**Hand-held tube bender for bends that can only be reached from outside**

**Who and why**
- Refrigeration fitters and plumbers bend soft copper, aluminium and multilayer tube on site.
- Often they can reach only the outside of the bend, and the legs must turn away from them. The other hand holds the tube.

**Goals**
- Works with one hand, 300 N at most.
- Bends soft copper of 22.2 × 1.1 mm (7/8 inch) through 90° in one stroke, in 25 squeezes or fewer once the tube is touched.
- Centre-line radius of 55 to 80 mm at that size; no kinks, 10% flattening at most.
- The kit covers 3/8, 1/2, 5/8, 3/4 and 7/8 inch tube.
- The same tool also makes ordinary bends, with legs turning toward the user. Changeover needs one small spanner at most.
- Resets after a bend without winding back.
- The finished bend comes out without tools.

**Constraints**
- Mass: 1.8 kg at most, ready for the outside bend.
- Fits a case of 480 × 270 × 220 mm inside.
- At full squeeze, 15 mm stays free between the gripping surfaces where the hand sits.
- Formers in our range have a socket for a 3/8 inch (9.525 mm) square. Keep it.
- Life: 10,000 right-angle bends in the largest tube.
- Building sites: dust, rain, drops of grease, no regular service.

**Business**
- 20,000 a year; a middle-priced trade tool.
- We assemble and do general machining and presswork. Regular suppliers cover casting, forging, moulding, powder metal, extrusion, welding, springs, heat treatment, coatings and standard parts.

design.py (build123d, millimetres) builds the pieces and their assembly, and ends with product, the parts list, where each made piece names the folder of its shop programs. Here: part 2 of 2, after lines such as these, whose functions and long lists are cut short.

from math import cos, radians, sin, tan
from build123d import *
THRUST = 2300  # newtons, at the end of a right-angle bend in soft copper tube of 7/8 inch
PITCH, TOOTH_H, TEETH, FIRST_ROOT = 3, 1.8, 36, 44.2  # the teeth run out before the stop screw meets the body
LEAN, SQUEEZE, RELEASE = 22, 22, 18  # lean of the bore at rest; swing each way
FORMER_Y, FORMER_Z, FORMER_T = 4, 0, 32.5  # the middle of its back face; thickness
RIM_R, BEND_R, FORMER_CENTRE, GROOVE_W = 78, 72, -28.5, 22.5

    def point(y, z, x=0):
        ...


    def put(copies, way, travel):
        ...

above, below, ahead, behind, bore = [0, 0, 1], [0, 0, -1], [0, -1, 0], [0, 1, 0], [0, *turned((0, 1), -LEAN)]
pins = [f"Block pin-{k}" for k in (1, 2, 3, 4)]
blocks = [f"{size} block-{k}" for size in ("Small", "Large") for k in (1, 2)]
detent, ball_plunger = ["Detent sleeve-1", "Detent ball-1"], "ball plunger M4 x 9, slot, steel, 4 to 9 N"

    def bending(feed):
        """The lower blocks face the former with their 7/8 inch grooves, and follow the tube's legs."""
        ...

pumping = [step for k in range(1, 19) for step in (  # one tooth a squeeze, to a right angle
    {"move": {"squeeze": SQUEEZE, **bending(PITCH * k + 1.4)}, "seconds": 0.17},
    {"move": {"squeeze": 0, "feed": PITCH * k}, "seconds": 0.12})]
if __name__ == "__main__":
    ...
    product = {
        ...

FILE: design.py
        "order": [
            {"put": ["Body-1"]}, {"group": "bar", "steps": [{"put": ["Ratchet bar-1"]}, put(detent, below, 15)]},
            put("@bar", ahead, 200), put("Stop screw-1", below, 20),
            put("Holding spring-1", below, 30),  # each spring goes in at its free length but is drawn as fitted
            put("Holding pawl-1", below, 40), put("Pawl pin-1", [1, 0, 0], 30),
            {"group": "lever", "steps": [{"put": ["Feed lever-1"]}, put("Pawl spring-1", bore, 30), put("Drive pawl-1", bore, 25)]},
            {"put": ["@lever"], "path": [[0, -4, -1.4], [0, -3, -45]]}, put("Lever pin-1", [1, 0, 0], 30),
            put("Anchor screw-1", below, 20), put("Return spring-1", below, 20),
            put("Nose wing screw-1", below, 35), put("Keeper washer-1", above, 10),
            {"group": "hook", "steps": [{"put": ["Fixed adapter-1"]}, put("Peg-1", behind, 15), put("Peg screw-1", ahead, 25), put("Friction ring-1", behind, 10)]},
            put("@hook", above, 40), put("Former-1", behind, 20),
            put("Moving adapter-1", above, 40), {"put": ["Clamp plate-1"], "path": [[0, -25, 0], [40, 0, 0]]},
            *[{"put": [f"Clamp screw-{k}"], "path": [[0, 0, -8.5], [side * 20, 0, 0]]} for k, side in ((1, -1), (2, 1))],
            {"group": "crossbar", "steps": [{"put": ["Crossbar-1"]}, put(blocks[:2], above, 10), put(pins[:2], above, 40),
                                            put(blocks[2:], below, 10), put(pins[2:], below, 40)]},
            {"put": ["@crossbar"], "path": [[0, -30, 0], [0, 0, 50]]},
            put("Washer-1", above, 10), put("Upper wing screw-1", above, 20),
        ],
        "show": [{"move": bending(0), "seconds": 0.5}, *pumping, {"move": {"squeeze": -RELEASE}, "seconds": 0.4},
                 {"move": {"feed": 0, "swivel 3": 0, "swivel 4": 0}, "seconds": 0.8}, {"move": {"squeeze": 0}, "seconds": 0.3}],
        "carries": [{"on": pins[2:], "newtons": THRUST, "way": [0, 1, 0]}],  # it also spreads them, by as much at a right angle, which cancels in the crossbar
        "stands": False,
        "spec": {"grams": 2075,
                 "work": [{"drive": "squeeze", "by": "hand", "out": "feed", "travel": PITCH, "newtons": THRUST}],
                 "loads": [{"on": "Former-1", "newtons": THRUST, "way": ahead, "at": point(FORMER_Y + FORMER_CENTRE + BEND_R - GROOVE_W / 2, FORMER_Z)},
                           {"joint": "squeeze", "newtons": 300}]},
    }
